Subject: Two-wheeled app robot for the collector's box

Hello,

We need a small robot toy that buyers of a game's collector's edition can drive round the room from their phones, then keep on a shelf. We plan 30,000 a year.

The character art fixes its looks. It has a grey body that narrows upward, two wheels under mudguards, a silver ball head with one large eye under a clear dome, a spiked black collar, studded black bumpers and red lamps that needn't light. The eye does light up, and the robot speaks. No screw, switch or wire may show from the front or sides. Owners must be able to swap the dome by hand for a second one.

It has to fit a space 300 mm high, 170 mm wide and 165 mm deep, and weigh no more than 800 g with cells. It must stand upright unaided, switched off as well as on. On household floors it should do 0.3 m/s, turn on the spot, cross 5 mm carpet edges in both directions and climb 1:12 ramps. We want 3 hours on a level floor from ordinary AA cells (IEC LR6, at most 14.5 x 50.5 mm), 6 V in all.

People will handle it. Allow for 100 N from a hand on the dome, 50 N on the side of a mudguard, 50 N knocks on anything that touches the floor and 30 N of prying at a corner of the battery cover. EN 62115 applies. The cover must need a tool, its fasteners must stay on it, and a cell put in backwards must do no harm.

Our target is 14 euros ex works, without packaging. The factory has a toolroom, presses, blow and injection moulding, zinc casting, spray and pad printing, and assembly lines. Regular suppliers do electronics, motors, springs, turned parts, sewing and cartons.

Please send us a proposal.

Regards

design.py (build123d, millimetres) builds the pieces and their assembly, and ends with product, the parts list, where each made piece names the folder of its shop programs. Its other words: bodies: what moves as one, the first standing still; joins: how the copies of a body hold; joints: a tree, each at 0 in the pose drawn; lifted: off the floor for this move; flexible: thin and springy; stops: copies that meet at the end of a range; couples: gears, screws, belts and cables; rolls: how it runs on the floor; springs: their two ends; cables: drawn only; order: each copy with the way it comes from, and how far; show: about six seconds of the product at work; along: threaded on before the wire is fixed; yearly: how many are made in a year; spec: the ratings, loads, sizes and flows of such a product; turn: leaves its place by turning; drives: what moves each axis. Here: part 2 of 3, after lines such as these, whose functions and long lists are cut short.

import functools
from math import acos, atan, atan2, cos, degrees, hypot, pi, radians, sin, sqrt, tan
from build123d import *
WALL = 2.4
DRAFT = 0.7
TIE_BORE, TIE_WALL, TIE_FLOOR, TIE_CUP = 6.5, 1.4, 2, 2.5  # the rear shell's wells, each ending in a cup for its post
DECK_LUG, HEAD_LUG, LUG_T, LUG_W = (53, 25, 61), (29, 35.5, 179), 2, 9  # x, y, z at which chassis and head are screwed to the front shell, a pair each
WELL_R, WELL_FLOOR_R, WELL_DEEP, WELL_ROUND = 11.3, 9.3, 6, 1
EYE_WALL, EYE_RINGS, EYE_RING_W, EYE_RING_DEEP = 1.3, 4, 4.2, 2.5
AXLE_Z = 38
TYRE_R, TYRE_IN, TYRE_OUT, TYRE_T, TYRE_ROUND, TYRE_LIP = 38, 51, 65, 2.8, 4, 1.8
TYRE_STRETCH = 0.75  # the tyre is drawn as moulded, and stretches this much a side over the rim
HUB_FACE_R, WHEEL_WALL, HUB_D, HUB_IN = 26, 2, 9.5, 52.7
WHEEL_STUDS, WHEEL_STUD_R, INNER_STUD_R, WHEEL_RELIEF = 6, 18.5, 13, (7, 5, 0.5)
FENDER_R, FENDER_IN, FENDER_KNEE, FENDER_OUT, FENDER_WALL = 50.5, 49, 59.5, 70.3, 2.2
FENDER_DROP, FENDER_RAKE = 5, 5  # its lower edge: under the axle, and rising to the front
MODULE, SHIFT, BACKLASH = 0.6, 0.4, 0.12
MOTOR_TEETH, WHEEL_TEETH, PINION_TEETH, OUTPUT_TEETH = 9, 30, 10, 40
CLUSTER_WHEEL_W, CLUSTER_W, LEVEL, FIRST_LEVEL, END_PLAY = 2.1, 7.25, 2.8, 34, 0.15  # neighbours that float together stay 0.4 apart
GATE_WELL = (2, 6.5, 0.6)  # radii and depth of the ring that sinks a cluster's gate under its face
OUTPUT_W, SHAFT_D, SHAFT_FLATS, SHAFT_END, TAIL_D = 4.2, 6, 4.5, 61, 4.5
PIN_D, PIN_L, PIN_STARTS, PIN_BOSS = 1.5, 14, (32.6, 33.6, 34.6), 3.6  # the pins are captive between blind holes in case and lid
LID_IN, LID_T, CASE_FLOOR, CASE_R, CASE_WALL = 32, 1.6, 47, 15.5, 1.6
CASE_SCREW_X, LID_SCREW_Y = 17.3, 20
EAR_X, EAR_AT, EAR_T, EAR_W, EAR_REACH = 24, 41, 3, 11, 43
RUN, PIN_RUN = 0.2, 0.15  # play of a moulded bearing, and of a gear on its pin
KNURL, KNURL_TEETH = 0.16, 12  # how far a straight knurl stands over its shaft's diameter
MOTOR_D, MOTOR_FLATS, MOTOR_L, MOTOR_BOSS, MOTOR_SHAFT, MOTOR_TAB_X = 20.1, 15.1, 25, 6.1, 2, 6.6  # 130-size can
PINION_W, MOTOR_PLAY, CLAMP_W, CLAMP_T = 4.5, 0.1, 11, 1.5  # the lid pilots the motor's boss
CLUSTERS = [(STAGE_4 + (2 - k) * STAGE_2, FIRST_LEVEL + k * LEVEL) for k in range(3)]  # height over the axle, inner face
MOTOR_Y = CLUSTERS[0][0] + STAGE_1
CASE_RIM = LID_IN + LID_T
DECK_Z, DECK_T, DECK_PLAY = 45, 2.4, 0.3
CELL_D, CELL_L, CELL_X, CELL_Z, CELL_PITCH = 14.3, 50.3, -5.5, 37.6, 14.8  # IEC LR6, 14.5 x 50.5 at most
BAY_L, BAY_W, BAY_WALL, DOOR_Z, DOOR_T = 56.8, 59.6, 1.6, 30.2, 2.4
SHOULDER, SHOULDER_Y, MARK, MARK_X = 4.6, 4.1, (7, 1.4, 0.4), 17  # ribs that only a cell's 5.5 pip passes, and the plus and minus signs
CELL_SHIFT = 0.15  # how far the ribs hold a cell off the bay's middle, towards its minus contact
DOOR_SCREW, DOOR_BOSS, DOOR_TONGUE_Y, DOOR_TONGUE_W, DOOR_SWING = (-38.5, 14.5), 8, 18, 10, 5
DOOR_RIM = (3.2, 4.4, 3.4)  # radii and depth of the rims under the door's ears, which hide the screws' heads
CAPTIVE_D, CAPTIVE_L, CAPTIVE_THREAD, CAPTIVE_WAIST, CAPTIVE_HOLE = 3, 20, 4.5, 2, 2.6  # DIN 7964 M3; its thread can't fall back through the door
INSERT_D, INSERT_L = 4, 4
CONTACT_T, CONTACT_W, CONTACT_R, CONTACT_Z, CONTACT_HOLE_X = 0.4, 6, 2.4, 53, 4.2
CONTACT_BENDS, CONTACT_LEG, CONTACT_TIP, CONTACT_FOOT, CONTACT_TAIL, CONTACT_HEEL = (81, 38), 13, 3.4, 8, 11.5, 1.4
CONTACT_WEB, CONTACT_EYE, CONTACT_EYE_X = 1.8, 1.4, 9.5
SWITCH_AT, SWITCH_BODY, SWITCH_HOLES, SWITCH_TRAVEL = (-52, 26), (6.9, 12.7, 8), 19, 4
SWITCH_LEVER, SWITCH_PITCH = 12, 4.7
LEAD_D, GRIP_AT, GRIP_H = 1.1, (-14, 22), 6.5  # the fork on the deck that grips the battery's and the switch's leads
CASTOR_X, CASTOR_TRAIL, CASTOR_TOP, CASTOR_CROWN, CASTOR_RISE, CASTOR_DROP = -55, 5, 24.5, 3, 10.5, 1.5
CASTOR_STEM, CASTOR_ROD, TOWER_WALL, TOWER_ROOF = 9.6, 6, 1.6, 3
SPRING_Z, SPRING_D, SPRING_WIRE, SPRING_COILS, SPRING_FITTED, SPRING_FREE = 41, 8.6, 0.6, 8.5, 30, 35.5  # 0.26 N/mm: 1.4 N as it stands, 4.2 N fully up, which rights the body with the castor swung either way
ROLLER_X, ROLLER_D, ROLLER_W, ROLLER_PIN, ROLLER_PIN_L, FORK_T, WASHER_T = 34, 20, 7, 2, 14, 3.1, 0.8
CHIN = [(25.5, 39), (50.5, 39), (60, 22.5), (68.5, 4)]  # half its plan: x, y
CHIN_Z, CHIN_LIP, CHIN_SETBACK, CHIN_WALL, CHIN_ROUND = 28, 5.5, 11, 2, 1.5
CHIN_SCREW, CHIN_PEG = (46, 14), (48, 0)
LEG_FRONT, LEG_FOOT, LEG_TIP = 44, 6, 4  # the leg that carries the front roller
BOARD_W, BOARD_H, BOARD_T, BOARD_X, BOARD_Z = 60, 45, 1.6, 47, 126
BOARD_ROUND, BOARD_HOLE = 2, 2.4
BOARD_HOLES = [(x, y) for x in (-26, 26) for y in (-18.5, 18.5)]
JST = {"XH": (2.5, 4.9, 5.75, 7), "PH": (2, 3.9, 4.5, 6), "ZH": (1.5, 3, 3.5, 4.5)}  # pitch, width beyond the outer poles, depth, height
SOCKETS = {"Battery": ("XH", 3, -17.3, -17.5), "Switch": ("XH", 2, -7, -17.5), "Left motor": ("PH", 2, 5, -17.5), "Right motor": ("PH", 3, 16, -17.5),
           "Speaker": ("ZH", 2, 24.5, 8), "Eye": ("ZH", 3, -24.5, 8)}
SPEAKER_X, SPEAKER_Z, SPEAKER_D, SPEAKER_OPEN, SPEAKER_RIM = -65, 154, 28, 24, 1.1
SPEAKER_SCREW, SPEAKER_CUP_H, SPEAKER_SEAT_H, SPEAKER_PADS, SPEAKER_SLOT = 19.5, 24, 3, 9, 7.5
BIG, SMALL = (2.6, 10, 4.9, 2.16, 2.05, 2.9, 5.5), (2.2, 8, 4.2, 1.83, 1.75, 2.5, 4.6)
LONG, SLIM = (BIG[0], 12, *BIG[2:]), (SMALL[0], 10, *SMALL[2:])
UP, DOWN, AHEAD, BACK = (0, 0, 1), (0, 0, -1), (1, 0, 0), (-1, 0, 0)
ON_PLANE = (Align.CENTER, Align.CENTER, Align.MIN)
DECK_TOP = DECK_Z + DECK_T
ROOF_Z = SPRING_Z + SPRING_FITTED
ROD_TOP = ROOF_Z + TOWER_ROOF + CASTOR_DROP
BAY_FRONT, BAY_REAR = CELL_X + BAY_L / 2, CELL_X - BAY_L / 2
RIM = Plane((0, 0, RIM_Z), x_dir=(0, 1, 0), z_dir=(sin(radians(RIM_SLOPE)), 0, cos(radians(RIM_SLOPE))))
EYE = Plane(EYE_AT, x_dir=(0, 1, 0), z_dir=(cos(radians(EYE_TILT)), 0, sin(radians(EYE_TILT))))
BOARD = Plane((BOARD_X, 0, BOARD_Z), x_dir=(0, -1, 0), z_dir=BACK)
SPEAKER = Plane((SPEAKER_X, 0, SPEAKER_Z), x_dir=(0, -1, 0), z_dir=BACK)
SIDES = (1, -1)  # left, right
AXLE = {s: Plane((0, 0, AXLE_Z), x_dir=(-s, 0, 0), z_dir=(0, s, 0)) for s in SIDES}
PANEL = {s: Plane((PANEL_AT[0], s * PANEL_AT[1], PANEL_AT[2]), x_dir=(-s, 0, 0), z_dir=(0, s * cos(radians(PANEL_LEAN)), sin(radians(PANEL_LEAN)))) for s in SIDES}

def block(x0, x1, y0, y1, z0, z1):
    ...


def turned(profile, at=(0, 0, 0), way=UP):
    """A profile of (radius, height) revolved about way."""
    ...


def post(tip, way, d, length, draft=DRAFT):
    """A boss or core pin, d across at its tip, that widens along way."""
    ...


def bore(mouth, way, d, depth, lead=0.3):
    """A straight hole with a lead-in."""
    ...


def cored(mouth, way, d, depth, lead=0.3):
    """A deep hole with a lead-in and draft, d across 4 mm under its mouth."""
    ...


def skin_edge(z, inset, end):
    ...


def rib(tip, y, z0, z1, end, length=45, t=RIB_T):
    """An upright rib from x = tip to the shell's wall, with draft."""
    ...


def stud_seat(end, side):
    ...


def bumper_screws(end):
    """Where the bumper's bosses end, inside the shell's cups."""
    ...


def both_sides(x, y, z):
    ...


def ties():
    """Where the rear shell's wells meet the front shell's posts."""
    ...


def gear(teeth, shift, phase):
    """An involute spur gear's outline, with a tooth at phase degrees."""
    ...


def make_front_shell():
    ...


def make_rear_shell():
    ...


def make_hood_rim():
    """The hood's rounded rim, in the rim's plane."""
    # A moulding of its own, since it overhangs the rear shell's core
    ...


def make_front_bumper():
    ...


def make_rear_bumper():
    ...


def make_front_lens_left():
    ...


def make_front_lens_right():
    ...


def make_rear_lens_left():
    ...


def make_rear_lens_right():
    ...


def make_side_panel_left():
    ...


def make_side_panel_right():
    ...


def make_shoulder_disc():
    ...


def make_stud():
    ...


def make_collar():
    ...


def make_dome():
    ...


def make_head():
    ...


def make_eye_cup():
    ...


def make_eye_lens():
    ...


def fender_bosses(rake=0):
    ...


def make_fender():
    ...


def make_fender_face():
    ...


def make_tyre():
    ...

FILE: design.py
def make_wheel():
    seat, side, face, w = TYRE_R - TYRE_T + TYRE_STRETCH, TYRE_OUT - TYRE_T, TYRE_OUT - 0.4, WHEEL_WALL
    lip, floor = TYRE_IN + TYRE_LIP, SHAFT_END + 1.4
    with BuildPart() as wheel:
        with BuildSketch(Plane.XZ) as profile:
            Polygon((0, floor), (0, HUB_IN), (HUB_D / 2, HUB_IN), (HUB_D / 2 + 0.2, face - w), (HUB_FACE_R - w, face - w), (HUB_FACE_R - w + 0.1, side - w), (seat - w, side - w), (seat - w + 0.15, lip),
                    (seat, lip), (seat - 0.12, side), (HUB_FACE_R, side), (HUB_FACE_R - 0.05, face), (3, face), (2.9, floor), align=None)
            fillet(profile.vertices().sort_by_distance((seat, side, 0))[0], 1.3)
        revolve(axis=Axis.Z)
        spoke = [rib(tip, 0, HUB_D / 2 - 0.5, reach - w + 0.5, 1, root - w + 0.5 - tip) for tip, reach, root in ((HUB_IN + 4, seat, side), (HUB_IN + 3, HUB_FACE_R, face))]
        for k in range(WHEEL_STUDS):  # spokes behind the face
            add([web.moved(Plane((0, 0, 0), x_dir=UP, z_dir=Vector(1, 0).rotate(Axis.Z, 360 * k / WHEEL_STUDS)).location) for web in spoke])
        with BuildSketch(Plane.XY.offset(face)):
            with PolarLocations(WHEEL_STUD_R, WHEEL_STUDS, 180 / WHEEL_STUDS):
                Rectangle(*WHEEL_RELIEF[:2])
        extrude(amount=-WHEEL_RELIEF[2], mode=Mode.SUBTRACT)
        with Locations((0, 0, face)):
            with PolarLocations(WHEEL_STUD_R, WHEEL_STUDS):
                Cone(1.5, 0.4, 2, align=ON_PLANE)
            with PolarLocations(INNER_STUD_R, WHEEL_STUDS, 180 / WHEEL_STUDS):
                Cone(1.2, 0.4, 1.6, align=ON_PLANE)
        with BuildSketch(Plane.XY.offset(HUB_IN)):  # bore with two flats
            Circle(SHAFT_D / 2)
            Rectangle(SHAFT_FLATS + 0.2, 2 * SHAFT_D, mode=Mode.INTERSECT)
        extrude(amount=SHAFT_END - HUB_IN, taper=0.55, mode=Mode.SUBTRACT)
        add([turned([(0, HUB_IN), (SHAFT_D / 2 + 0.4, HUB_IN), (SHAFT_FLATS / 2, HUB_IN + 1.1), (0, HUB_IN + 1.1)]), bore((0, 0, floor), DOWN, BIG[5], 2, 0.1)], mode=Mode.SUBTRACT)
    return wheel.part


# ---- Gearbox ----
def stadium(radius):
    """The gear case's outline round the output and the motor."""
    with BuildSketch() as outline:
        with Locations((0, MOTOR_Y / 2)):
            SlotCenterToCenter(MOTOR_Y, 2 * radius, rotation=90)
    return outline.sketch


def case_screws():
    return [(side * CASE_SCREW_X, y) for y in (LID_SCREW_Y, MOTOR_Y) for side in SIDES]


def make_gear_case():
    ear_y = DECK_TOP - AXLE_Z
    with BuildPart() as case:
        with BuildSketch(Plane.XY.offset(CASE_FLOOR)):  # floor, which is also the wheel well's wall
            Circle(FENDER_R - 0.2)
            Rectangle(2 * FENDER_R, FENDER_R, align=(Align.CENTER, Align.MAX), mode=Mode.SUBTRACT)
            add(stadium(CASE_R + 0.3))
            with Locations(*case_screws()):
                Circle(SMALL[6] / 2 + 0.4)
            with Locations(*fender_bosses(FENDER_RAKE), *fender_bosses(-FENDER_RAKE)):  # one pair for the left side, one for the right
                Circle(BIG[5] / 2, mode=Mode.SUBTRACT)
        extrude(amount=FENDER_IN - CASE_FLOOR)
        with BuildSketch(Plane.XY.offset(CASE_FLOOR)):
            add(stadium(CASE_R))
        extrude(amount=CASE_RIM - CASE_FLOOR, taper=DRAFT)
        add([post((x, y, CASE_RIM), UP, SMALL[6], CASE_FLOOR - CASE_RIM) for x, y in case_screws()])
        with BuildSketch(Plane.XY.offset(CASE_FLOOR)):  # ears that stand on the chassis and stiffen the wall under the fender's screws
            with Locations((0, ear_y + EAR_T / 2)):
                Rectangle(2 * EAR_REACH, EAR_T + 0.1)
        extrude(amount=-EAR_W, taper=0.5)
        with BuildSketch(Plane.XY.offset(CASE_FLOOR)):
            add(stadium(CASE_R - CASE_WALL - 0.2))
        extrude(amount=CASE_RIM - CASE_FLOOR, taper=-DRAFT, mode=Mode.SUBTRACT)
        with BuildSketch(Plane.XZ):
            with Locations(*[(side * EAR_X, EAR_AT - 5) for side in SIDES]):
                SlotCenterToCenter(10, BIG[5], rotation=90)
        extrude(amount=-ear_y - EAR_T - 1, mode=Mode.SUBTRACT)
        add([post((0, y, z + CLUSTER_W + END_PLAY), UP, PIN_BOSS, CASE_FLOOR - z - CLUSTER_W) for y, z in CLUSTERS[:2]])
        add(post((0, 0, HUB_IN - 0.4), DOWN, SHAFT_D + 3.4, HUB_IN - FENDER_IN))  # output bearing
        add(post((0, CLUSTERS[-1][0], FENDER_IN + 0.8), DOWN, PIN_BOSS - 0.6, 1, 10))
        mouths = [(0, y, min(z + CLUSTER_W + END_PLAY, CASE_FLOOR)) for y, z in CLUSTERS]
        holes = [bore(at, UP, PIN_D + 0.05, start + PIN_L + 0.1 - at[2], 0.2) for at, start in zip(mouths, PIN_STARTS)]
        holes += [cored((x, y, CASE_RIM), UP, SMALL[4], CASE_FLOOR - CASE_RIM) for x, y in case_screws()]
        add(holes + [cored((0, 0, CASE_FLOOR), UP, SHAFT_D + RUN, 8)], mode=Mode.SUBTRACT)
    return case.part


def make_gear_lid():
    with BuildPart() as lid:
        with BuildSketch(Plane.XY.offset(LID_IN)):
            add(stadium(CASE_R - 0.15))
            for y in (LID_SCREW_Y, MOTOR_Y):
                with Locations((0, y)):
                    SlotCenterToCenter(2 * CASE_SCREW_X, SMALL[6] + 1.4)
            with Locations(*case_screws()):
                Circle(SMALL[5] / 2, mode=Mode.SUBTRACT)
        extrude(amount=LID_T)
        with BuildSketch(Plane.XY.offset(CASE_RIM)):  # lip that centres it in the case
            add(stadium(CASE_R - CASE_WALL - 0.15))
            add(stadium(CASE_R - CASE_WALL - 1.45), mode=Mode.SUBTRACT)
        extrude(amount=1.2, taper=5)
        with BuildSketch(Plane.XY.offset(LID_IN)):  # cheeks on the motor's flats, which keep it from turning
            with Locations(*[(0, MOTOR_Y + way * (MOTOR_FLATS / 2 + 0.82)) for way in (1, -1)]):
                Rectangle(11, 1.4)
        extrude(amount=-7, taper=1)
        add([post((0, y, z - END_PLAY), DOWN, PIN_BOSS, z - LID_IN - 1) for y, z in CLUSTERS])
        add(post((0, CLUSTERS[0][0], LID_IN - 0.6), UP, PIN_BOSS - 0.6, 1, 10))
        holes = [bore((0, y, z - END_PLAY), DOWN, PIN_D + 0.05, z - END_PLAY - start + 0.1, 0.2) for (y, z), start in zip(CLUSTERS, PIN_STARTS)]
        add(holes + [bore((0, 0, CASE_RIM), DOWN, TAIL_D + RUN, 3, 0.2), bore((0, MOTOR_Y, LID_IN), UP, MOTOR_BOSS + MOTOR_PLAY, 3)], mode=Mode.SUBTRACT)
    return lid.part


def clamp_profile(grow):
    """The motor clamp's inner (grow 0) or outer face, seen from above: half width and z at its back and at its feet."""
    return (MOTOR_D / 2 + 0.15 + grow, LID_IN - MOTOR_L - grow), (MOTOR_D / 2 + 0.45 + grow, LID_IN - grow)


def make_motor_clamp():
    (a, b), (c, d) = clamp_profile(0), clamp_profile(CLAMP_T)
    toe = CASE_SCREW_X + 3.2
    with BuildPart() as clamp:
        with BuildSketch(Plane.XZ):
            half = [a, b, (toe, b[1]), (toe, d[1]), d, c]
            Polygon(*half, *[(-x, z) for x, z in half[::-1]], align=None)
        extrude(amount=CLAMP_W, both=True)
        with BuildSketch(Plane.XY.offset(LID_IN)):
            Rectangle(3 * toe, CLAMP_W + 0.5)
        extrude(amount=-MOTOR_L - 3, taper=DRAFT, mode=Mode.INTERSECT)
        with BuildSketch():
            Circle(MOTOR_BOSS / 2 + 0.1)
            with Locations(*[(side * MOTOR_TAB_X, 0) for side in SIDES]):
                RectangleRounded(2.4, 3.6, 0.5)
            with Locations(*[(side * CASE_SCREW_X, 0) for side in SIDES]):
                Circle(SMALL[5] / 2)
        extrude(amount=LID_IN, mode=Mode.SUBTRACT)
    return clamp.part


def make_motor_pinion():
    with BuildPart() as pinion:
        extrude(gear(MOTOR_TEETH, SHIFT, -90), PINION_W)
        add(bore((0, 0, 0), UP, MOTOR_SHAFT - 0.03, 5, 0.2), mode=Mode.SUBTRACT)
    return pinion.part


def make_cluster_gear():
    with BuildPart() as cluster:
        extrude(gear(WHEEL_TEETH, -SHIFT, 90 + 180 / WHEEL_TEETH), CLUSTER_WHEEL_W)
        extrude(gear(PINION_TEETH, SHIFT, -90), CLUSTER_W)
        hub, rim, deep = GATE_WELL
        add([bore((0, 0, 0), UP, PIN_D + PIN_RUN, CLUSTER_W, 0.2), turned([(hub, 0), (rim, 0), (rim - 0.2, deep), (hub + 0.2, deep)])], mode=Mode.SUBTRACT)
    return cluster.part


def make_output_gear():
    z, r = FIRST_LEVEL + 3 * LEVEL, SHAFT_D / 2
    tail, thrust = LID_IN + 0.1, CASE_FLOOR - END_PLAY
    with BuildPart() as output:
        with BuildSketch(Plane.XZ):
            Polygon((0, tail), (TAIL_D / 2 - 0.2, tail), (TAIL_D / 2, tail + 0.2), (TAIL_D / 2, CASE_RIM + END_PLAY), (r - 0.1, CASE_RIM + END_PLAY), (r + 0.05, z), (r + 1.2, z), (r + 1.2, thrust), (r, thrust),
                    (r - 0.13, SHAFT_END - 0.4), (r - 0.5, SHAFT_END), (0, SHAFT_END), align=None)
        revolve(axis=Axis.Z)
        extrude(gear(OUTPUT_TEETH, -SHIFT, 90 + 180 / OUTPUT_TEETH).moved(Pos(Z=z)), OUTPUT_W)
        hub, rim = r + 1.3, MODULE * OUTPUT_TEETH / 2 - 2.8
        add(turned([(hub, z - 0.1), (rim, z - 0.1), (rim - 0.2, z + OUTPUT_W / 2), (hub + 0.2, z + OUTPUT_W / 2)]), mode=Mode.SUBTRACT)  # web
        add([block(side * SHAFT_FLATS / 2, side * SHAFT_D, -r - 1, r + 1, HUB_IN - 0.2, SHAFT_END) for side in SIDES], mode=Mode.SUBTRACT)
        add([post((0, 0, SHAFT_END - BIG[1] - 1), DOWN, 2, HUB_IN - LID_IN, 0.5), cored((0, 0, SHAFT_END), DOWN, BIG[4], BIG[1] - 0.5, 0.15)], mode=Mode.SUBTRACT)
    return output.part


# ---- Chassis ----
def contact_places():
    """(end, y, link): the contacts that put the four cells in series."""
    return [(1, -CELL_PITCH, True), (1, CELL_PITCH, True), (-1, 0, True), (-1, -1.5 * CELL_PITCH, False), (-1, 1.5 * CELL_PITCH, False)]


def brace(start, end, foot, top, t=1.4):
    """An upright rib between two points of the plan, thinnest at its foot."""
    way = Vector(end) - Vector(start)
    return rib(foot, 0, 0, way.length, 1, top - foot, t).moved(Plane(start, x_dir=UP, z_dir=way).location)


def door_windows(reach):
    return [block(BAY_FRONT - 1, BAY_FRONT + reach, side * DOOR_TONGUE_Y - DOOR_TONGUE_W / 2 - 0.3, side * DOOR_TONGUE_Y + DOOR_TONGUE_W / 2 + 0.3, DOOR_Z - DOOR_T - 0.3, DOOR_Z) for side in SIDES]


def cell_lanes():
    """(y, the end at which its plus pole lies) of each cell."""
    return [((k - 1.5) * CELL_PITCH, (-1) ** k) for k in range(4)]


def shoulder(end, y):
    """A rib beside a plus contact, with a ramp at its foot. It keeps a reversed cell's flat end off the leaf."""
    levels = ((DOOR_Z + 1.5, SHOULDER - 2, 1.2), (CELL_Z - 2.5, SHOULDER - 0.1, 1.3), (DECK_Z + 0.5, SHOULDER, 1.5))
    return Solid.make_loft([Wire.make_rect(reach + 0.8, t, Plane((CELL_X + end * (BAY_L - reach + 0.8) / 2, y, z))) for z, reach, t in levels], ruled=True)


def tower(wall, roof, foot):
    """The castor's tower; with no wall and roof, the room in it for stem and spring."""
    return post((CASTOR_X, 0, ROOF_Z + roof), DOWN, CASTOR_STEM - 0.1 + 2 * wall, ROOF_Z + roof - foot, 0.5)


def make_chassis():
    ears = [(a * EAR_X, b * EAR_AT) for a in SIDES for b in SIDES]
    switch = [(SWITCH_AT[0], SWITCH_AT[1] + way * SWITCH_HOLES / 2) for way in SIDES]
    contacts = [(CELL_X + end * (BAY_L / 2 + CONTACT_HOLE_X), y) for end, y, _ in contact_places()]
    chin, door = ([(x, side * y) for side in SIDES] for x, y in (CHIN_SCREW, DOOR_SCREW))
    mouth = CASTOR_TOP + CASTOR_RISE
    with BuildPart() as chassis:
        with BuildSketch(Plane.XY.offset(DECK_Z)):  # deck
            add(Face(Wire([skin_edge(DECK_Z + 1, WALL + DECK_PLAY, end) for end in (1, -1)])).moved(Pos(Z=-DECK_Z - 1)))
            Rectangle(200, 2 * CASE_FLOOR - 0.2, mode=Mode.INTERSECT)
            with Locations(*[(0, side * (LID_IN + 9.7)) for side in SIDES]):  # notches for the gearboxes
                Rectangle(2 * CASE_R + 0.4, 20, mode=Mode.SUBTRACT)
            with Locations(*[(CELL_X + end * (BAY_L / 2 - 2.3), y) for end in (1, -1) for y, _ in cell_lanes()]):  # slots for the contacts
                Rectangle(4.2, CONTACT_W + 0.4, mode=Mode.SUBTRACT)
            with Locations(SWITCH_AT):
                RectangleRounded(4, SWITCH_TRAVEL + 5, 0.5, mode=Mode.SUBTRACT)
            with Locations(CHIN_PEG):
                Circle(1.6, mode=Mode.SUBTRACT)
        extrude(amount=DECK_T, dir=UP)
        with BuildSketch(Plane.XY.offset(DECK_Z)):  # cell bay
            with Locations((CELL_X, 0)):
                Rectangle(BAY_L + 2 * BAY_WALL + 0.4, BAY_W + 2 * BAY_WALL + 0.4)
                Rectangle(BAY_L, BAY_W, mode=Mode.SUBTRACT)
        extrude(amount=DOOR_Z - DOOR_T - 2 - DECK_Z, taper=DRAFT)
        add(block(BAY_REAR - 5, BAY_FRONT + 0.4, -40, 40, 0, DOOR_Z - DOOR_T), mode=Mode.SUBTRACT)  # the door lies sunk between the walls
        add(door_windows(4) + [block(x, BAY_REAR + 1, y - DOOR_BOSS / 2 - 0.3, y + DOOR_BOSS / 2 + 0.3, 0, DOOR_Z) for x, y in door], mode=Mode.SUBTRACT)
        add([shoulder(end, y + side * SHOULDER_Y) for y, end in cell_lanes() for side in SIDES])
        with BuildSketch(Plane.XY.offset(DECK_Z)):  # plus and minus in the floor of each lane
            for y, end in cell_lanes():
                with Locations((CELL_X - end * MARK_X, y), (CELL_X + end * MARK_X, y)):
                    Rectangle(MARK[1], MARK[0])
                with Locations((CELL_X + end * MARK_X, y)):
                    Rectangle(MARK[0], MARK[1])
        extrude(amount=MARK[2], mode=Mode.SUBTRACT)
        with BuildSketch(Plane.XY.offset(DECK_Z)):  # ribs between the cells
            with Locations(*[(CELL_X, k * CELL_PITCH) for k in (-1, 0, 1)]):
                Rectangle(BAY_L - 14, 1.5)
        extrude(amount=-4, taper=3)
        x, y, z = DECK_LUG
        with BuildSketch(Plane.XY.offset(DECK_TOP)):  # forked lugs for the screws into the front shell, with their gussets
            with Locations(*[(x - LUG_T / 2, side * y) for side in SIDES]):
                Rectangle(LUG_T + 0.2, LUG_W)
            with Locations(*[(x - LUG_T - 2.5, side * y) for side in SIDES]):
                with GridLocations(1, LUG_W - 1.6, 1, 2):
                    Rectangle(6, 1.6)
        extrude(amount=z + 4 - DECK_TOP, taper=0.5)
        with BuildSketch(Plane.YZ.offset(x - LUG_T - 1)):
            with Locations(*[(side * y, z + 5) for side in SIDES]):
                SlotCenterToCenter(10, BIG[5], rotation=90)
        extrude(amount=LUG_T + 2, mode=Mode.SUBTRACT)
        bosses = [post((x, y, DECK_Z - 7), UP, BIG[6], 7.5) for x, y in ears]
        bosses += [post((x, y, DECK_Z - 5.5), UP, SMALL[6], 6) for x, y in switch]
        bosses += [post((x, y, CONTACT_Z), DOWN, SMALL[6], CONTACT_Z - DECK_TOP + 0.5) for x, y in contacts]
        bosses += [post((x, y, DECK_TOP + 6), DOWN, BIG[6], 6.5) for x, y in chin]
        bosses += [post((x, y, DOOR_Z), UP, DOOR_BOSS, DECK_Z - DOOR_Z + 0.5) for x, y in door]
        bosses += [post((CASTOR_X, 0, mouth), UP, CASTOR_STEM + 4, DECK_Z - mouth + 0.5), tower(TOWER_WALL, TOWER_ROOF, DECK_Z + 1)]
        add(bosses)
        add([brace((CASTOR_X, 0), at, mouth + 0.5, DECK_Z + 0.5) for at in door])
        with BuildSketch(Plane.XY.offset(DECK_TOP)):  # fork for the leads
            with Locations(GRIP_AT):
                with GridLocations(1, LEAD_D + 1.8, 1, 2):
                    Rectangle(4, 1.8)
        extrude(amount=GRIP_H, taper=0.5)
        holes = [cored((x, y, DECK_TOP), DOWN, BIG[4], 10) for x, y in ears] + [cored((x, y, DECK_TOP), DOWN, SMALL[4], 8) for x, y in switch]
        holes += [cored((x, y, CONTACT_Z), DOWN, SMALL[4], CONTACT_Z - DECK_Z + 0.1) for x, y in contacts] + [cored((x, y, DECK_Z), UP, BIG[4], 9) for x, y in chin]
        holes += [hole for x, y in door for hole in (cored((x, y, DOOR_Z), UP, CAPTIVE_D + 0.6, DECK_Z - DOOR_Z, 0.8), bore((x, y, DECK_TOP), DOWN, INSERT_D, INSERT_L))]
        holes += [tower(0, 0, CASTOR_TOP), bore((CASTOR_X, 0, mouth), UP, CASTOR_STEM + 0.4, 0.5, 0.4), bore((CASTOR_X, 0, ROOF_Z), UP, CASTOR_ROD + 2 * RUN, TOWER_ROOF + 1)]
        add(holes, mode=Mode.SUBTRACT)
    return chassis.part


def make_battery_door():
    x, y = DOOR_SCREW
    with BuildPart() as door:
        with BuildSketch(Plane.XY.offset(DOOR_Z - DOOR_T)):
            with Locations((CELL_X, 0)):
                RectangleRounded(BAY_L - 0.3, BAY_W - 0.2, 1)
            with Locations(*[(x + 3, side * y) for side in SIDES]):  # ears
                SlotCenterToCenter(6, DOOR_BOSS)
            with Locations(*[(BAY_FRONT, side * DOOR_TONGUE_Y) for side in SIDES]):  # tongues
                RectangleRounded(5, DOOR_TONGUE_W, 1)
        extrude(amount=DOOR_T)
        inner, outer, deep = DOOR_RIM
        add([turned([(inner, 0), (outer, 0), (outer - 0.05, deep), (inner + 0.05, deep)], at, DOWN) for at in both_sides(x, y, DOOR_Z - DOOR_T)])
        add([bore(at, UP, CAPTIVE_HOLE, DOOR_T) for at in both_sides(x, y, DOOR_Z - DOOR_T)], mode=Mode.SUBTRACT)
        with BuildSketch(Plane.XY.offset(DOOR_Z - DOOR_T)):  # thumb grip
            with Locations((BAY_REAR + 10, 0)):
                with GridLocations(3, 1, 4, 1):
                    Rectangle(1.2, 16)
        extrude(amount=-0.5, taper=10)
    return door.part


def contact_strip(foot, y):
    """One leg of a cell contact with its foot. x = 0 is the bay's end wall, z = 0 the foot's seat.
    A cell of 49.2 to 50.5 bends it back from its free shape by 0.4 to 1.5, at 1.3 to 5.1 N; free, it stands 4.2 off the wall."""
    mid = CONTACT_R + CONTACT_T / 2
    with BuildPart() as strip:
        with BuildSketch(Plane.XZ.offset(-y)):
            with BuildLine():
                for face in (-CONTACT_T / 2, CONTACT_T / 2):
                    run = Line((-foot, CONTACT_T / 2 + face), (-CONTACT_HEEL, CONTACT_T / 2 + face))
                    for angle, length in zip(CONTACT_BENDS, (CONTACT_LEG, CONTACT_TIP)):
                        bend = JernArc(run @ 1, run % 1, mid + face, -angle)
                        run = Line(bend @ 1, bend @ 1 + (bend % 1) * length)
                    tip = run @ 1
                    if face < 0:
                        first = tip
                Line(first, tip)
                Line((-foot, 0), (-foot, CONTACT_T))
            make_face()
        extrude(amount=CONTACT_W / 2, both=True)
    return strip.part


def make_link_contact():
    with BuildPart() as link:
        add([contact_strip(CONTACT_FOOT - 1, side * CELL_PITCH / 2) for side in SIDES])
        add(block(-CONTACT_FOOT, -CONTACT_WEB, -(CELL_PITCH + CONTACT_W) / 2, (CELL_PITCH + CONTACT_W) / 2, 0, CONTACT_T))
        with Locations((-CONTACT_HOLE_X, 0, 0)):
            Cylinder(SMALL[5] / 2, 2, mode=Mode.SUBTRACT)
    return link.part


def make_end_contact():
    with BuildPart() as contact:
        add(contact_strip(CONTACT_TAIL, 0))
        for x, d in ((CONTACT_HOLE_X, SMALL[5]), (CONTACT_EYE_X, CONTACT_EYE)):  # screw hole, solder eye
            with Locations((-x, 0, 0)):
                Cylinder(d / 2, 2, mode=Mode.SUBTRACT)
    return contact.part


def chin_block(inset, rear=0):
    """The chin as a solid: an upright lip under a top that slopes back to the deck."""
    sections = []
    for z, back in ((CHIN_Z - bool(inset), -0.2), (CHIN_Z + CHIN_LIP - inset / 2, 0), (DECK_Z - inset, CHIN_SETBACK - inset / 2)):
        half = [(CHIN[0][0] - rear, CHIN[0][1] - inset - back / 4)] + [(x - inset - back, y - (inset + back / 4) * y / CHIN[0][1]) for x, y in CHIN[1:]]
        with BuildSketch(Plane.XY.offset(z)) as plan:
            Polygon(*[(x, -y) for x, y in half], *half[::-1], align=None)
            fillet(plan.vertices().filter_by(lambda v: v.X > CHIN[0][0] + 1), 9 - inset)
        sections.append(plan.sketch.faces()[0].outer_wire())
    return Solid.make_loft(sections, ruled=True)


def fork_section(top):
    """Two cheeks under a crown, seen from the front, as a prism along x."""
    gap, under = ROLLER_W / 2 + 0.3, CASTOR_TOP - CASTOR_CROWN
    half = [(gap - 0.15, under), (gap + 0.1, 0), (gap + FORK_T - 0.2, 0), (gap + FORK_T - 0.2 + top * tan(radians(0.6)), top)]
    with BuildPart() as prism:
        with BuildSketch(Plane.YZ):
            Polygon(*half, *[(-y, z) for y, z in half[::-1]], align=None)
        extrude(amount=60, both=True)
    return prism.part


def leg_edges(z):
    """Rear and front edge of the chin's leg at a height."""
    t = (z - LEG_FOOT) / (DECK_Z - LEG_FOOT)
    return [foot + t * (top - foot) for foot, top in ((ROLLER_X - LEG_TIP, CHIN[0][0]), (ROLLER_X + LEG_TIP, LEG_FRONT))]


def leg_hollow(grow=0):
    """The room in the chin's leg, open to the top."""
    wall, half, ends = CHIN_WALL - grow, ROLLER_W / 2 + FORK_T + 0.3, []
    for z, y in ((CASTOR_TOP - CASTOR_CROWN + wall, half), (DECK_Z + 1, half + 0.3)):
        rear, front = leg_edges(z)
        ends.append(Wire.make_rect(front - rear - 2 * wall, 2 * (y - wall), Plane(((rear + front) / 2, 0, z))))
    return Solid.make_loft(ends, ruled=True)


def make_chin():
    with BuildPart() as leg:
        with BuildSketch(Plane.XZ) as cheek:
            Polygon(*[(x, LEG_FOOT) for x in leg_edges(LEG_FOOT)], *[(x, DECK_Z) for x in leg_edges(DECK_Z)[::-1]], align=None)
            fillet(cheek.vertices().group_by(Axis.Y)[0], LEG_TIP - 0.5)
        extrude(amount=10, both=True)
        add(fork_section(DECK_Z), mode=Mode.INTERSECT)
    with BuildPart() as chin:
        add(chin_block(0))
        fillet([edge for edge in chin.edges().filter_by(Plane.XY).group_by(Axis.Z)[1] if edge.center().X > CHIN[0][0] + 1], CHIN_ROUND)
        add(chin_block(CHIN_WALL, 5), mode=Mode.SUBTRACT)
        add([leg.part, post((*CHIN_PEG, DECK_TOP), DOWN, 3, DECK_T + 0.5, 1)])  # peg
        add([brace((ROLLER_X, 0), (CHIN[-1][0], side * (CHIN_SCREW[1] - 2)), CHIN_Z + 1.5, DECK_Z) & chin_block(CHIN_WALL / 2) for side in SIDES])
        add([leg_hollow()] + [bore(at, DOWN, BIG[5], 3, 0.1) for at in both_sides(*CHIN_SCREW, DECK_Z)], mode=Mode.SUBTRACT)
        with Locations(Location((ROLLER_X, 0, ROLLER_D / 2), (90, 0, 0))):
            Cylinder(ROLLER_PIN / 2, 20, mode=Mode.SUBTRACT)
    return chin.part


def stem_core(grow=0):
    top, step = ROD_TOP - BIG[1] - 3 + grow, SPRING_Z - 2
    return turned([(0, top), (1.4 + grow, top), (1.65 + grow, step + grow), (2.6 + grow, step - 1 + grow), (2.8 + grow, ROLLER_D), (0, ROLLER_D)])


def make_castor_fork():
    under, foot, back = CASTOR_TOP - CASTOR_CROWN, ROLLER_D / 2 - 3.5, -CASTOR_TRAIL - 3.5
    with BuildPart() as fork:
        with BuildSketch(Plane.XZ) as cheek:
            Polygon((back + 0.3, foot), (-CASTOR_TRAIL + 3, foot), (5.5, under), (5.6, CASTOR_TOP), (back, CASTOR_TOP), align=None)
            fillet(cheek.vertices().group_by(Axis.Y)[0], 2)
        extrude(amount=8, both=True)
        add(fork_section(CASTOR_TOP), mode=Mode.INTERSECT)
        add(post((0, 0, SPRING_Z), DOWN, CASTOR_STEM, SPRING_Z - CASTOR_TOP, 0.5))  # the spring stands on its shoulder
        add(post((0, 0, ROD_TOP), DOWN, CASTOR_ROD, ROD_TOP - SPRING_Z, 0.5))
        chamfer(fork.edges().group_by(Axis.Z)[-1], 0.3)
        add([cored((0, 0, ROD_TOP), DOWN, BIG[4], BIG[1] + 1, 0.2), stem_core()], mode=Mode.SUBTRACT)
        with Locations(Location((-CASTOR_TRAIL, 0, ROLLER_D / 2), (90, 0, 0))):
            Cylinder(ROLLER_PIN / 2, 20, mode=Mode.SUBTRACT)
    return fork.part


def make_castor_spring():
    with BuildPart() as spring:
        Cylinder(SPRING_D / 2, SPRING_FITTED, align=ON_PLANE)
        Cylinder(SPRING_D / 2 - SPRING_WIRE, SPRING_FITTED, align=ON_PLANE, mode=Mode.SUBTRACT)
    return spring.part


def make_castor_roller():
    r, w, hole = ROLLER_D / 2, ROLLER_W / 2, (ROLLER_PIN + RUN) / 2
    with BuildPart() as roller:
        with BuildSketch(Plane.XZ):
            with BuildLine():
                half = [(r - 0.8, w - 0.4), (r - 2, w - 0.4), (r - 2.3, 0.9), (hole + 1.6, 0.9), (hole + 1.4, w), (hole + 0.2, w), (hole, w - 0.2)]
                Polyline(*half, *[(x, -z) for x, z in half[::-1]])
                ThreePointArc(half[0], (r, 0), (half[0][0], -half[0][1]))
            make_face()
        revolve(axis=Axis.Z)
    return roller.part

# ---- Electrics ----
def lead_slot():
    """The slot in the speaker's housing, open to its rim, that grips the two leads."""
    ends = [Wire.make_rect(7, w, Plane((-SPEAKER_D / 2, 0, z))) for w, z in ((LEAD_D, -SPEAKER_SLOT), (LEAD_D + 0.3, 0))]
    return Solid.make_loft(ends, ruled=True)


def make_speaker_housing():
    """A cup that presses the speaker's rim on its seat and closes 10 cm3 behind it; z = 0 is the seat."""
    r = SPEAKER_D / 2
    with BuildPart() as housing:
        with BuildSketch(Plane.XY.offset(-SPEAKER_SEAT_H)):
            Circle(r + 1.5)
            SlotCenterToCenter(2 * SPEAKER_SCREW, 6.5, rotation=90)
            with GridLocations(1, 2 * SPEAKER_SCREW, 1, 2):
                Circle(SMALL[5] / 2, mode=Mode.SUBTRACT)
        extrude(amount=-1.5)
        add(turned([(0, -SPEAKER_RIM), (r - 0.1, -SPEAKER_RIM), (r, -SPEAKER_SEAT_H - 0.7), (r - 0.4, -SPEAKER_CUP_H), (0, -SPEAKER_CUP_H)]))
        add(post((0, 0, 1.4 - SPEAKER_CUP_H), UP, 2 * r - 3.6, SPEAKER_CUP_H, 1), mode=Mode.SUBTRACT)
        add(lead_slot(), mode=Mode.SUBTRACT)
    return housing.part


def make_main_board():
    with BuildPart() as board:
        with BuildSketch():
            RectangleRounded(BOARD_W, BOARD_H, BOARD_ROUND)
            with Locations(*BOARD_HOLES):
                Circle(BOARD_HOLE / 2, mode=Mode.SUBTRACT)
        extrude(amount=BOARD_T)
    return board.part


# ---- Bought parts ----
def screw(size, shank=None):
    d, length, head, high = size[:4]
    shank = shank or [(0.1 * d, -length), (d / 2, 0.8 * d - length), (d / 2, 0)]
    with BuildPart() as part:
        add(turned([(0, -length), *shank, (head / 2, 0), (head / 2, 0.58 * high), (head / 3, high), (0, high)]))
        with BuildSketch(Plane.XY.offset(high)):  # cross recess
            Rectangle(d, d / 4)
            Rectangle(d / 4, d)
        extrude(amount=-high / 2, mode=Mode.SUBTRACT)
    return part.part


def make_big_screw():
    return screw(BIG)


def make_long_screw():
    return screw(LONG)


def make_slim_screw():
    return screw(SLIM)


def make_small_screw():
    return screw(SMALL)


def make_door_screw():
    r, waist, end = CAPTIVE_D / 2, CAPTIVE_WAIST / 2, CAPTIVE_THREAD - CAPTIVE_L
    return screw((CAPTIVE_D, CAPTIVE_L, 5.6, 2.4), [(r - 0.35, -CAPTIVE_L), (r, 0.35 - CAPTIVE_L), (r, end), (waist, end + 0.5), (waist, 0)])


def make_door_insert():
    with BuildPart() as insert:
        with BuildSketch():
            Circle(INSERT_D / 2)
            Circle(CAPTIVE_D / 2, mode=Mode.SUBTRACT)
        extrude(amount=-INSERT_L)
    return insert.part


def pin(d, length):
    with BuildPart() as part:
        Cylinder(d / 2, length, align=ON_PLANE)
        chamfer(part.edges().filter_by(GeomType.CIRCLE), d / 10)
    return part.part


def knurl(d, start, length):
    """The ridges of a straight knurl."""
    corners = [Vector((d - 0.1 if k % 2 else d + KNURL) / 2, 0, start).rotate(Axis.Z, 180 * k / KNURL_TEETH) for k in range(2 * KNURL_TEETH)]
    return Solid.extrude(Face(Wire.make_polygon(corners)), (0, 0, length))


def make_gear_pin():
    return pin(PIN_D, PIN_L)


def make_roller_pin():
    with BuildPart() as axle:
        add([pin(ROLLER_PIN, ROLLER_PIN_L), knurl(ROLLER_PIN, 0.3, FORK_T - 0.3)])
    return axle.part


def make_washer():
    with BuildPart() as washer:
        Cylinder(4.5, WASHER_T, align=ON_PLANE)
        Cylinder(1.6, 2, mode=Mode.SUBTRACT)
    return washer.part


def make_cell():
    with BuildPart() as cell:
        Cylinder(CELL_D / 2, CELL_L - 1.2, align=ON_PLANE)
        chamfer(cell.edges().filter_by(GeomType.CIRCLE), 0.4)
        Cylinder(2.55, CELL_L, align=ON_PLANE)
    return cell.part


def make_motor():
    with BuildPart() as motor:
        for less, top, length in ((0, 0, MOTOR_L - 5), (1, 5 - MOTOR_L, 5)):  # can, end cap
            with BuildSketch(Plane.XY.offset(top)):
                Circle((MOTOR_D - less) / 2)
                Rectangle(MOTOR_D, MOTOR_FLATS - less, mode=Mode.INTERSECT)
            extrude(amount=-length)
        fillet(motor.faces().sort_by(Axis.Z)[-1].edges(), 0.9)
        with Locations((0, 0, -MOTOR_L - 1.5)):
            Cylinder(MOTOR_BOSS / 2, MOTOR_L + 3.1, align=ON_PLANE)  # bearing bosses
        Cylinder(MOTOR_SHAFT / 2 + 0.02, 5.2, mode=Mode.SUBTRACT)
        with Locations(*[(side * MOTOR_TAB_X, 0, -MOTOR_L - 1.5) for side in SIDES]):
            Box(0.4, 2, 3)  # terminals
    return motor.part


def make_motor_shaft():
    with BuildPart() as shaft:
        with Locations((0, 0, -2.5)):
            Cylinder(MOTOR_SHAFT / 2, 12, align=ON_PLANE)
        chamfer(shaft.edges().group_by(Axis.Z)[-1], 0.2)
        add(knurl(MOTOR_SHAFT, 2.5, 3.5))
    return shaft.part


def make_capacitor():
    """A disc capacitor with its leads bent to the motor's terminals."""
    with BuildPart() as capacitor:
        with Locations((0, 7, 0)):
            Cylinder(2.5, 1.6)
        for side in SIDES:
            a, b = Vector(side * 1.2, 6, 0), Vector(side * (MOTOR_TAB_X + 0.45), 6, 0)
            add([Solid.make_cylinder(0.25, (b - a).length + 0.2, Plane(a, z_dir=b - a)), block(b.X - 0.25, b.X + 0.25, -0.8, 6.4, -0.3, 0.3)])
    return capacitor.part


def make_switch():
    """Panel slide switch; its flange lies on z = 0, the lever points down."""
    with BuildPart() as switch:
        Box(*SWITCH_BODY, align=ON_PLANE)
        with BuildSketch():
            SlotCenterToCenter(SWITCH_HOLES, 5.6, rotation=90)
            with GridLocations(1, SWITCH_HOLES, 1, 2):
                Circle(SMALL[5] / 2, mode=Mode.SUBTRACT)
        extrude(amount=0.6)
        Box(3.2, SWITCH_TRAVEL + 4.2, 2, mode=Mode.SUBTRACT)
        with Locations((0, 0, SWITCH_BODY[2])):
            with GridLocations(1, SWITCH_PITCH, 1, 3):
                Box(1.8, 0.4, 3, align=ON_PLANE)  # solder lugs
    return switch.part


def make_switch_lever():
    with BuildPart() as lever:
        with Locations((0, -SWITCH_TRAVEL / 2, -SWITCH_LEVER)):
            Box(3, 4, SWITCH_LEVER + 0.95, align=ON_PLANE)
    return lever.part


def make_speaker():
    r = SPEAKER_D / 2
    with BuildPart() as speaker:
        with BuildSketch(Plane.XZ):  # gasket, basket, magnet and cone
            Polygon((0, -5), (6.75, -5), (6.75, -3.1), (11.4, -3.1), (11.7, -SPEAKER_RIM), (r, -SPEAKER_RIM), (r, 0), (SPEAKER_OPEN / 2, 0), (SPEAKER_OPEN / 2, -0.4), (9.2, -0.4), (4.9, -1.8), (2.5, -0.9), (0, -0.6), align=None)
        revolve(axis=Axis.Z)
        with Locations((-SPEAKER_PADS, 0, -3.4)):
            Box(3.4, 5.2, 0.8)  # solder pads
    return speaker.part


def make_lamp():
    with BuildPart() as lamp:
        Cylinder(1.9, 1, align=ON_PLANE)
        Cylinder(1.5, 3.7, align=ON_PLANE)
        with Locations((0, 0, 3.7)):
            Sphere(1.49)
        with Locations((-1.25, 0, -4), (1.25, 0, -4)):
            Box(0.5, 0.5, 4, align=ON_PLANE)
    return lamp.part


def socket_size(name):
    """Distance between the outer poles, width, depth and height."""
    series, poles = SOCKETS[name][:2]
    pitch, ends, d, h = JST[series]
    return (poles - 1) * pitch, (poles - 1) * pitch + ends, d, h


def socket(name):
    _, w, d, h = socket_size(name)
    with BuildPart() as header:
        Box(w, d, h, align=ON_PLANE)
        add([block(0.6 - w / 2, w / 2 - 0.6, 0.6 - d / 2, d / 2 - 0.6, 1.5, h), block(-0.6, 0.6, -d, 0, 2.5, h)], mode=Mode.SUBTRACT)  # pocket, keyway
    return header.part


def plug(name):
    _, w, d, h = socket_size(name)
    with BuildPart() as housing:
        add([block(0.58 - w / 2, w / 2 - 0.58, 0.6 - d / 2, d / 2 - 0.6, 1.5, h + 0.2), block(-0.5, 0.5, -d / 2, 0, 3, h + 0.2), block(-w / 2, w / 2, -d / 2, d / 2, h + 0.2, h + 2)])
    return housing.part


# ---- Places ----
def place(at, way):
    return Plane(at, z_dir=way).location


def on_axle(side, x=0, y=0, z=0, turn=0, flip=False):
    return AXLE[side].location * Location((x, y, z), (180 * flip, 0, turn))


def contact_place(end, y):
    return Location((CELL_X + end * BAY_L / 2, y, CONTACT_Z), (0, 0, 180 * (end > 0)))


LAMP = EYE.location * Pos(Z=-EYE_RINGS * EYE_RING_DEEP - EYE_WALL - 2.5)
SWITCH = Pos(*SWITCH_AT, DECK_TOP)
ROLLERS = [Location((x, 0, ROLLER_D / 2), (90, 0, 0)) for x in (CASTOR_X - CASTOR_TRAIL, ROLLER_X)]  # in the castor, under the chin
MOTOR = {side: on_axle(side, 0, MOTOR_Y, LID_IN) for side in SIDES}
SOCKET = {name: BOARD.location * Pos(x, y, BOARD_T) for name, (_, _, x, y) in SOCKETS.items()}

if __name__ == "__main__":
    long, big, slim, small = make_long_screw(), make_big_screw(), make_slim_screw(), make_small_screw()
    stud, disc = make_stud(), make_shoulder_disc()
    fender, face, tyre, wheel = make_fender(), make_fender_face(), make_tyre(), make_wheel()
    case, lid, clamp, motor, shaft = make_gear_case(), make_gear_lid(), make_motor_clamp(), make_motor(), make_motor_shaft()
    pinion, cluster, output, gear_pin, capacitor = make_motor_pinion(), make_cluster_gear(), make_output_gear(), make_gear_pin(), make_capacitor()
    link, end_contact, cell, door_screw, insert = make_link_contact(), make_end_contact(), make_cell(), make_door_screw(), make_door_insert()
    roller, roller_pin = make_castor_roller(), make_roller_pin()
    assembly = Compound(children=[
        Location() * make_chassis(),  # Chassis-1
        Location() * make_front_shell(),  # Front shell-1
        Location() * make_rear_shell(),  # Rear shell-1
        RIM.location * make_hood_rim(),  # Hood rim-1
        Location() * make_front_bumper(),  # Front bumper-1
        Location() * make_rear_bumper(),  # Rear bumper-1
        Location() * make_front_lens_left(),  # Front lens left-1
        Location() * make_front_lens_right(),  # Front lens right-1
        Location() * make_rear_lens_left(),  # Rear lens left-1
        Location() * make_rear_lens_right(),  # Rear lens right-1
        PANEL[1].location * make_side_panel_left(),  # Side panel left-1
        PANEL[-1].location * make_side_panel_right(),  # Side panel right-1
        *[PANEL[s].location * Pos(Z=-WELL_DEEP) * disc for s in SIDES],  # Shoulder disc
        *[stud_seat(end, s).location * stud for end in (1, -1) for s in SIDES],  # Stud
        Location() * make_collar(),  # Collar-1
        Location() * make_dome(),  # Dome-1
        Location() * make_head(),  # Head-1
        EYE.location * make_eye_cup(),  # Eye cup-1
        EYE.location * make_eye_lens(),  # Eye lens-1
        LAMP * make_lamp(),  # Eye lamp-1
        *[on_axle(s, turn=-s * FENDER_RAKE) * fender for s in SIDES],  # Fender
        *[on_axle(s, turn=-s * FENDER_RAKE) * face for s in SIDES],  # Fender face
        *[on_axle(s) * tyre for s in SIDES],  # Tyre
        *[on_axle(s) * wheel for s in SIDES],  # Wheel
        *[on_axle(s) * case for s in SIDES],  # Gear case
        *[on_axle(s) * lid for s in SIDES],  # Gear lid
        *[on_axle(s, 0, MOTOR_Y) * clamp for s in SIDES],  # Motor clamp
        *[MOTOR[s] * motor for s in SIDES],  # Motor
        *[MOTOR[s] * shaft for s in SIDES],  # Motor shaft
        *[MOTOR[s] * Location((0, 0, -MOTOR_L - 2.5), (0, 0, 180)) * capacitor for s in SIDES],  # Motor capacitor
        *[on_axle(s, 0, MOTOR_Y, FIRST_LEVEL - END_PLAY) * pinion for s in SIDES],  # Motor pinion
        *[on_axle(s, 0, y, z) * cluster for s in SIDES for y, z in CLUSTERS],  # Cluster gear
        *[on_axle(s, 0, y, start) * gear_pin for s in SIDES for (y, _), start in zip(CLUSTERS, PIN_STARTS)],  # Gear pin
        *[on_axle(s) * output for s in SIDES],  # Output gear
        Location() * make_chin(),  # Chin-1
        Pos(CASTOR_X, 0) * make_castor_fork(),  # Castor fork-1
        *[at * roller for at in ROLLERS],  # Castor roller
        *[at * Pos(Z=-ROLLER_PIN_L / 2) * roller_pin for at in ROLLERS],  # Roller pin
        Pos(CASTOR_X, 0, SPRING_Z) * make_castor_spring(),  # Castor spring-1
        Pos(CASTOR_X, 0, ROD_TOP) * make_washer(),  # Castor washer-1
        Location() * make_battery_door(),  # Battery door-1
        *[contact_place(end, y) * link for end, y, both in contact_places() if both],  # Link contact
        *[contact_place(end, y) * end_contact for end, y, both in contact_places() if not both],  # End contact
        *[place((CELL_X - end * (CELL_L / 2 + CELL_SHIFT), y, CELL_Z), (end, 0, 0)) * cell for y, end in cell_lanes()],  # Cell
        SWITCH * make_switch(),  # Power switch-1
        SWITCH * make_switch_lever(),  # Switch lever-1
        SPEAKER.location * make_speaker(),  # Speaker-1
        SPEAKER.location * make_speaker_housing(),  # Speaker housing-1
        BOARD.location * make_main_board(),  # Main board-1
        SOCKET["Battery"] * socket("Battery"),  # Battery socket-1
        SOCKET["Battery"] * plug("Battery"),  # Battery plug-1
        SOCKET["Switch"] * socket("Switch"),  # Switch socket-1
        SOCKET["Switch"] * plug("Switch"),  # Switch plug-1
        SOCKET["Left motor"] * socket("Left motor"),  # Left motor socket-1
        SOCKET["Left motor"] * plug("Left motor"),  # Left motor plug-1
        SOCKET["Right motor"] * socket("Right motor"),  # Right motor socket-1
        SOCKET["Right motor"] * plug("Right motor"),  # Right motor plug-1
        SOCKET["Speaker"] * socket("Speaker"),  # Speaker socket-1
        SOCKET["Speaker"] * plug("Speaker"),  # Speaker plug-1
        SOCKET["Eye"] * socket("Eye"),  # Eye socket-1
        SOCKET["Eye"] * plug("Eye"),  # Eye plug-1
        *[place(at - Vector(TIE_FLOOR, 0, 0), BACK) * long for at in ties()],  # Shell screw
        *[place((x * EAR_X, s * EAR_AT, DECK_TOP + EAR_T), UP) * long for s in SIDES for x in SIDES],  # Drive screw
        *[on_axle(s, at.X, at.Y, CASE_FLOOR, flip=True) * big for s in SIDES for at in fender_bosses(-s * FENDER_RAKE)],  # Fender screw
        *[on_axle(s, z=SHAFT_END + 1.4) * big for s in SIDES],  # Wheel screw
        *[place((CHIN_SCREW[0], s * CHIN_SCREW[1], DECK_Z - CHIN_WALL), DOWN) * big for s in SIDES],  # Chin screw
        Pos(CASTOR_X, 0, ROD_TOP + WASHER_T) * big,  # Castor screw-1
        *[place(at - Vector(LUG_T, 0, 0), BACK) * big for at in both_sides(*DECK_LUG)],  # Chassis screw
        *[place(at - Vector(LUG_T, 0, 0), BACK) * small for at in both_sides(*HEAD_LUG)],  # Head screw
        *[on_axle(s, x, y, LID_IN, flip=True) * slim for s in SIDES for x, y in case_screws()[:2]],  # Lid screw
        *[on_axle(s, x, y, LID_IN - CLAMP_T, flip=True) * slim for s in SIDES for x, y in case_screws()[2:]],  # Clamp screw
        *[place(at - Vector(end * 1.4, 0, 0), (-end, 0, 0)) * small for end in (1, -1) for at in bumper_screws(end)],  # Bumper screw
        *[contact_place(end, y) * Pos(-CONTACT_HOLE_X, 0, CONTACT_T) * small for end, y, _ in contact_places()],  # Contact screw
        *[SWITCH * Pos(0, s * SWITCH_HOLES / 2, 0.6) * small for s in SIDES],  # Switch screw
        *[BOARD.location * Pos(x, y, BOARD_T) * small for x, y in BOARD_HOLES],  # Board screw
        *[SPEAKER.location * Location((0, s * SPEAKER_SCREW, -SPEAKER_SEAT_H - 1.5), (180, 0, 0)) * small for s in SIDES],  # Speaker screw
        *[Pos(at) * insert for at in both_sides(*DOOR_SCREW, DECK_TOP)],  # Door insert
        *[place(at, DOWN) * door_screw for at in both_sides(*DOOR_SCREW, DOOR_Z - DOOR_T)],  # Door screw
    ])


# ---- Product ----
def copies(name, *numbers):
    return [f"{name}-{n}" for n in numbers]


def moulded(name, finish, material="ABS", **more):
    return {name: {"folder": name.lower().replace(" ", "_"), "material": material, "finish": finish, **more}}


def step(way, travel, *names):
    return {"put": list(names), "from": list(way), "travel": travel}


def spot(location, x=0, y=0, z=0):
    return [round(v, 2) for v in (location * Pos(x, y, z)).position]


def lead(name, pole, finish, *way):
    """A wire from one pole of a plug on the board along (point, direction) pairs."""
    span, _, _, high = socket_size(name)
    start = spot(SOCKET[name], pole * span / 2, 0, high + 2)
    return {"d": LEAD_D, "finish": finish, "through": [["frame", list(at), list(to)] for at, to in ((start, BACK), *way)]}


def gripped(k):
    """The way of the k-th of four leads from the board down to the fork on the deck."""
    (x, y), z = GRIP_AT, DECK_TOP + (k + 0.7) * (LEAD_D + 0.1)
    return ((20, 8 - 1.4 * k, 94), (-0.4, -0.3, -1)), ((15, 6 - 1.4 * k, 62), DOWN), ((x + 22, y - 8, z), (-1, 1, 0)), ((x + 8, y, z), BACK), ((x - 3, y, z), BACK)


def drive_order(n):
    """One drive, built on the bench: gearbox, motor, wheel and fender."""
    side = SIDES[n - 1]
    inboard, outboard, pair, three = (0, -side, 0), (0, side, 0), (2 * n - 1, 2 * n), (3 * n, 3 * n - 1, 3 * n - 2)
    return [
        {"group": f"motor {n}", "steps": [{"put": [f"Motor-{n}", f"Motor shaft-{n}"]}, step(outboard, 20, f"Gear lid-{n}"), step(outboard, 10, f"Motor pinion-{n}")]},
        {"group": f"wheel {n}", "steps": [{"put": [f"Wheel-{n}"]}, step(outboard, 16, f"Tyre-{n}")]},
        {"group": f"drive {n}", "steps": [
            {"put": [f"Gear case-{n}"]}, step(inboard, 18, *copies("Gear pin", *three)), step(inboard, 30, f"Output gear-{n}"),
            *[step(inboard, 16, name) for name in copies("Cluster gear", *three)],
            step(inboard, 18, f"@motor {n}"), step(inboard, 10, *copies("Lid screw", *pair)),
            step(inboard, 30, f"Motor clamp-{n}"), step(inboard, 10, *copies("Clamp screw", *pair)), step(inboard, 6, f"Motor capacitor-{n}"),
            step(outboard, 14, f"@wheel {n}"), step(outboard, 12, f"Wheel screw-{n}"), step(outboard, 22, f"Fender-{n}"),
            step(inboard, 10, *copies("Fender screw", *pair)), step(outboard, 6, f"Fender face-{n}")]},
    ]


GREY, SILVER, BLACK, RED = "#66696c plastic", "silver paint", "#121214 plastic", "#7a1014 plastic"
POLES = ((1, "red PVC"), (-1, "black PVC"))
MOTOR_UNIT = {"bought": "small brushed DC motor 130, 6 V, 14000 rpm, knurled shaft", "material": "steel"}
SWITCH_UNIT = {"bought": "panel slide switch SPDT, 3 A, 4 mm travel, lever 12, with flange"}
SCREWS = {LONG: ("Shell", "Drive"), BIG: ("Fender", "Wheel", "Chin", "Castor", "Chassis"), SLIM: ("Lid", "Clamp"), SMALL: ("Bumper", "Contact", "Switch", "Board", "Speaker", "Head")}
JST_AMPS, JST_GRAMS = {"XH": 3, "PH": 2, "ZH": 1}, {"XH": 0.14, "PH": 0.08, "ZH": 0.04}  # a pole
DRIVES = [(1, "left", 1), (2, "right", -1)]
STAGES = ("first", "second", "third")
EYELET = {pole: spot(contact_place(-1, pole * 1.5 * CELL_PITCH), -CONTACT_EYE_X, 0, CONTACT_T) for pole, _ in POLES}

product = {
    "name": "App-driven two-wheel collector's robot",
    "yearly": 30000,
    "pieces": {
        **{k: v for name in ("Front shell", "Rear shell", "Hood rim", "Side panel left", "Side panel right", "Fender", "Wheel", "Chassis", "Chin", "Battery door") for k, v in moulded(name, GREY).items()},
        **{k: v for name in ("Front bumper", "Rear bumper", "Eye cup", "Motor clamp", "Speaker housing") for k, v in moulded(name, BLACK).items()},
        **{k: v for name in ("Head", "Shoulder disc", "Stud") for k, v in moulded(name, SILVER).items()},
        **{k: v for name in ("Front lens left", "Front lens right", "Rear lens left", "Rear lens right") for k, v in moulded(name, RED, "SAN").items()},
        **{k: v for name in ("Motor pinion", "Cluster gear", "Output gear") for k, v in moulded(name, "white plastic", "acetal (POM)").items()},
        **moulded("Castor roller", GREY, "acetal (POM)"),
        **moulded("Gear case", BLACK, "PA6"),
        **moulded("Gear lid", BLACK, "PA6"),
        **moulded("Castor fork", BLACK, "acetal (POM)"),
        **moulded("Fender face", "#e8eadf plastic"),
        **moulded("Dome", "clear", "PC"),
        **moulded("Eye lens", "smoked clear", "PC"),
        **moulded("Collar", "black rubber", "TPE"),
        **moulded("Tyre", "#48494b rubber", "TPE"),
        "Link contact": {"folder": "link_contact", "material": "stainless spring steel 301", "finish": "nickel", "flexible": True},
        "End contact": {"folder": "end_contact", "material": "stainless spring steel 301", "finish": "nickel", "flexible": True},
        "Castor spring": {"folder": "castor_spring", "material": "stainless steel 304", "finish": "stainless steel"},
        "Main board": {"folder": "main_board", "material": "FR4", "finish": "green"},
        "Motor": {**MOTOR_UNIT, "finish": "zinc steel", "grams": 16.6},
        "Motor shaft": {**MOTOR_UNIT, "finish": "steel", "grams": 0.27},
        "Motor capacitor": {"bought": "ceramic disc capacitor 100 nF 50 V", "material": "ceramic", "finish": "orange", "grams": 0.1},
        "Gear pin": {"bought": f"ISO2338 {PIN_D}x{PIN_L}"},
        "Roller pin": {"bought": "steel axle 2 x 14, knurled at one end", "material": "steel", "finish": "zinc steel", "grams": 0.35},
        "Castor washer": {"bought": "large or penny washer ISO7093 M3, 9 x 0.8, zinc steel", "material": "mild steel", "finish": "zinc steel", "grams": 0.35},
        "Cell": {"bought": "CELL AA", "grams": 23},
        "Power switch": {**SWITCH_UNIT, "material": "zinc steel", "finish": "zinc steel", "grams": 1.8},
        "Switch lever": {**SWITCH_UNIT, "material": "pom", "finish": "black plastic", "grams": 0.2},
        "Speaker": {"bought": "mylar-cone toy speaker, 28 mm, 8 ohm, 0.5 W", "material": "zinc steel", "finish": "zinc steel", "grams": 5.5},
        "Eye lamp": {"bought": "LED 3"},
        **{f"{name} {kind}": {"bought": f"JST {series} {sold}, {poles} poles, {JST_AMPS[series]} A", "material": "nylon", "finish": "white plastic", "grams": round(JST_GRAMS[series] * poles, 2)}
           for name, (series, poles, _, _) in SOCKETS.items() for kind, sold in (("socket", "board socket"), ("plug", "plug"))},
        "Door screw": {"bought": f"captive pan head screw DIN 7964 M{CAPTIVE_D} x {CAPTIVE_L}, waisted", "material": "mild steel", "finish": "zinc steel", "grams": 1,
                       "threads": [{"male": True, "d": CAPTIVE_D, "pitch": 0.5, "from": [0, 0, CAPTIVE_THREAD - CAPTIVE_L], "to": [0, 0, -CAPTIVE_L]}]},
        "Door insert": {"bought": f"INSERT M{CAPTIVE_D}x{INSERT_L}"},
        **{f"{name} screw": {"bought": f"TAPPING {size[0]}x{size[1]}"} for size, names in SCREWS.items() for name in names},
    },
    "bodies": {
        "frame": ["Chassis-1"],
        **{f"{side} wheel": [f"{name}-{n}" for name in ("Wheel", "Tyre", "Output gear", "Wheel screw")] for n, side, _ in DRIVES},
        **{f"{side} {stage} cluster": [f"Cluster gear-{3 * n - 2 + k}"] for n, side, _ in DRIVES for k, stage in enumerate(STAGES)},
        **{f"{side} rotor": [f"Motor shaft-{n}", f"Motor pinion-{n}"] for n, side, _ in DRIVES},
        "castor": ["Castor fork-1", "Roller pin-1", "Castor washer-1", "Castor screw-1"],
        "roller": ["Castor roller-1"],
        "front roller": ["Castor roller-2"],
        "switch": ["Switch lever-1"],
    },
    "joins": [
        ["Hood rim-1", "Rear shell-1", "glue"], ["Collar-1", "Front shell-1", "press"], ["Dome-1", "Front shell-1", "snap"], ["Dome-1", "Hood rim-1", "snap"],  # the dome is held by both at once, and pulls off by hand
        ["Eye cup-1", "Head-1", "glue"], ["Eye lens-1", "Eye cup-1", "glue"], ["Eye lamp-1", "Eye cup-1", "glue"], ["Roller pin-1", "Castor fork-1", "press"], ["Roller pin-2", "Chin-1", "press"],
        *[[f"Door insert-{n}", "Chassis-1", "press"] for n in (1, 2)],  # set hot from above, so that the screw draws it on to its shoulder
        *[[f"{end} lens {side}-1", f"{end} shell-1", "glue"] for end in ("Front", "Rear") for _, side, _ in DRIVES],
        *[[f"Side panel {side}-1", "Front shell-1", "glue"] for _, side, _ in DRIVES],
        *[[f"Stud-{n + 2 * k}", f"{end} shell-1", "glue"] for k, end in enumerate(("Front", "Rear")) for n in (1, 2)],
        *[[f"Shoulder disc-{n}", f"Side panel {side}-1", "glue"] for n, side, _ in DRIVES],
        *[[f"{a}-{n}", f"{b}-{n}", how] for n in (1, 2) for a, b, how in (("Fender face", "Fender", "glue"), ("Tyre", "Wheel", "press"), ("Motor pinion", "Motor shaft", "press"), ("Motor capacitor", "Motor", "solder"))],
        *[[f"{name} socket-1", "Main board-1", "solder"] for name in SOCKETS],
        *[[f"{name} plug-1", f"{name} socket-1", "press"] for name in SOCKETS],  # held by the plug's friction lock, and pulled by hand
    ],
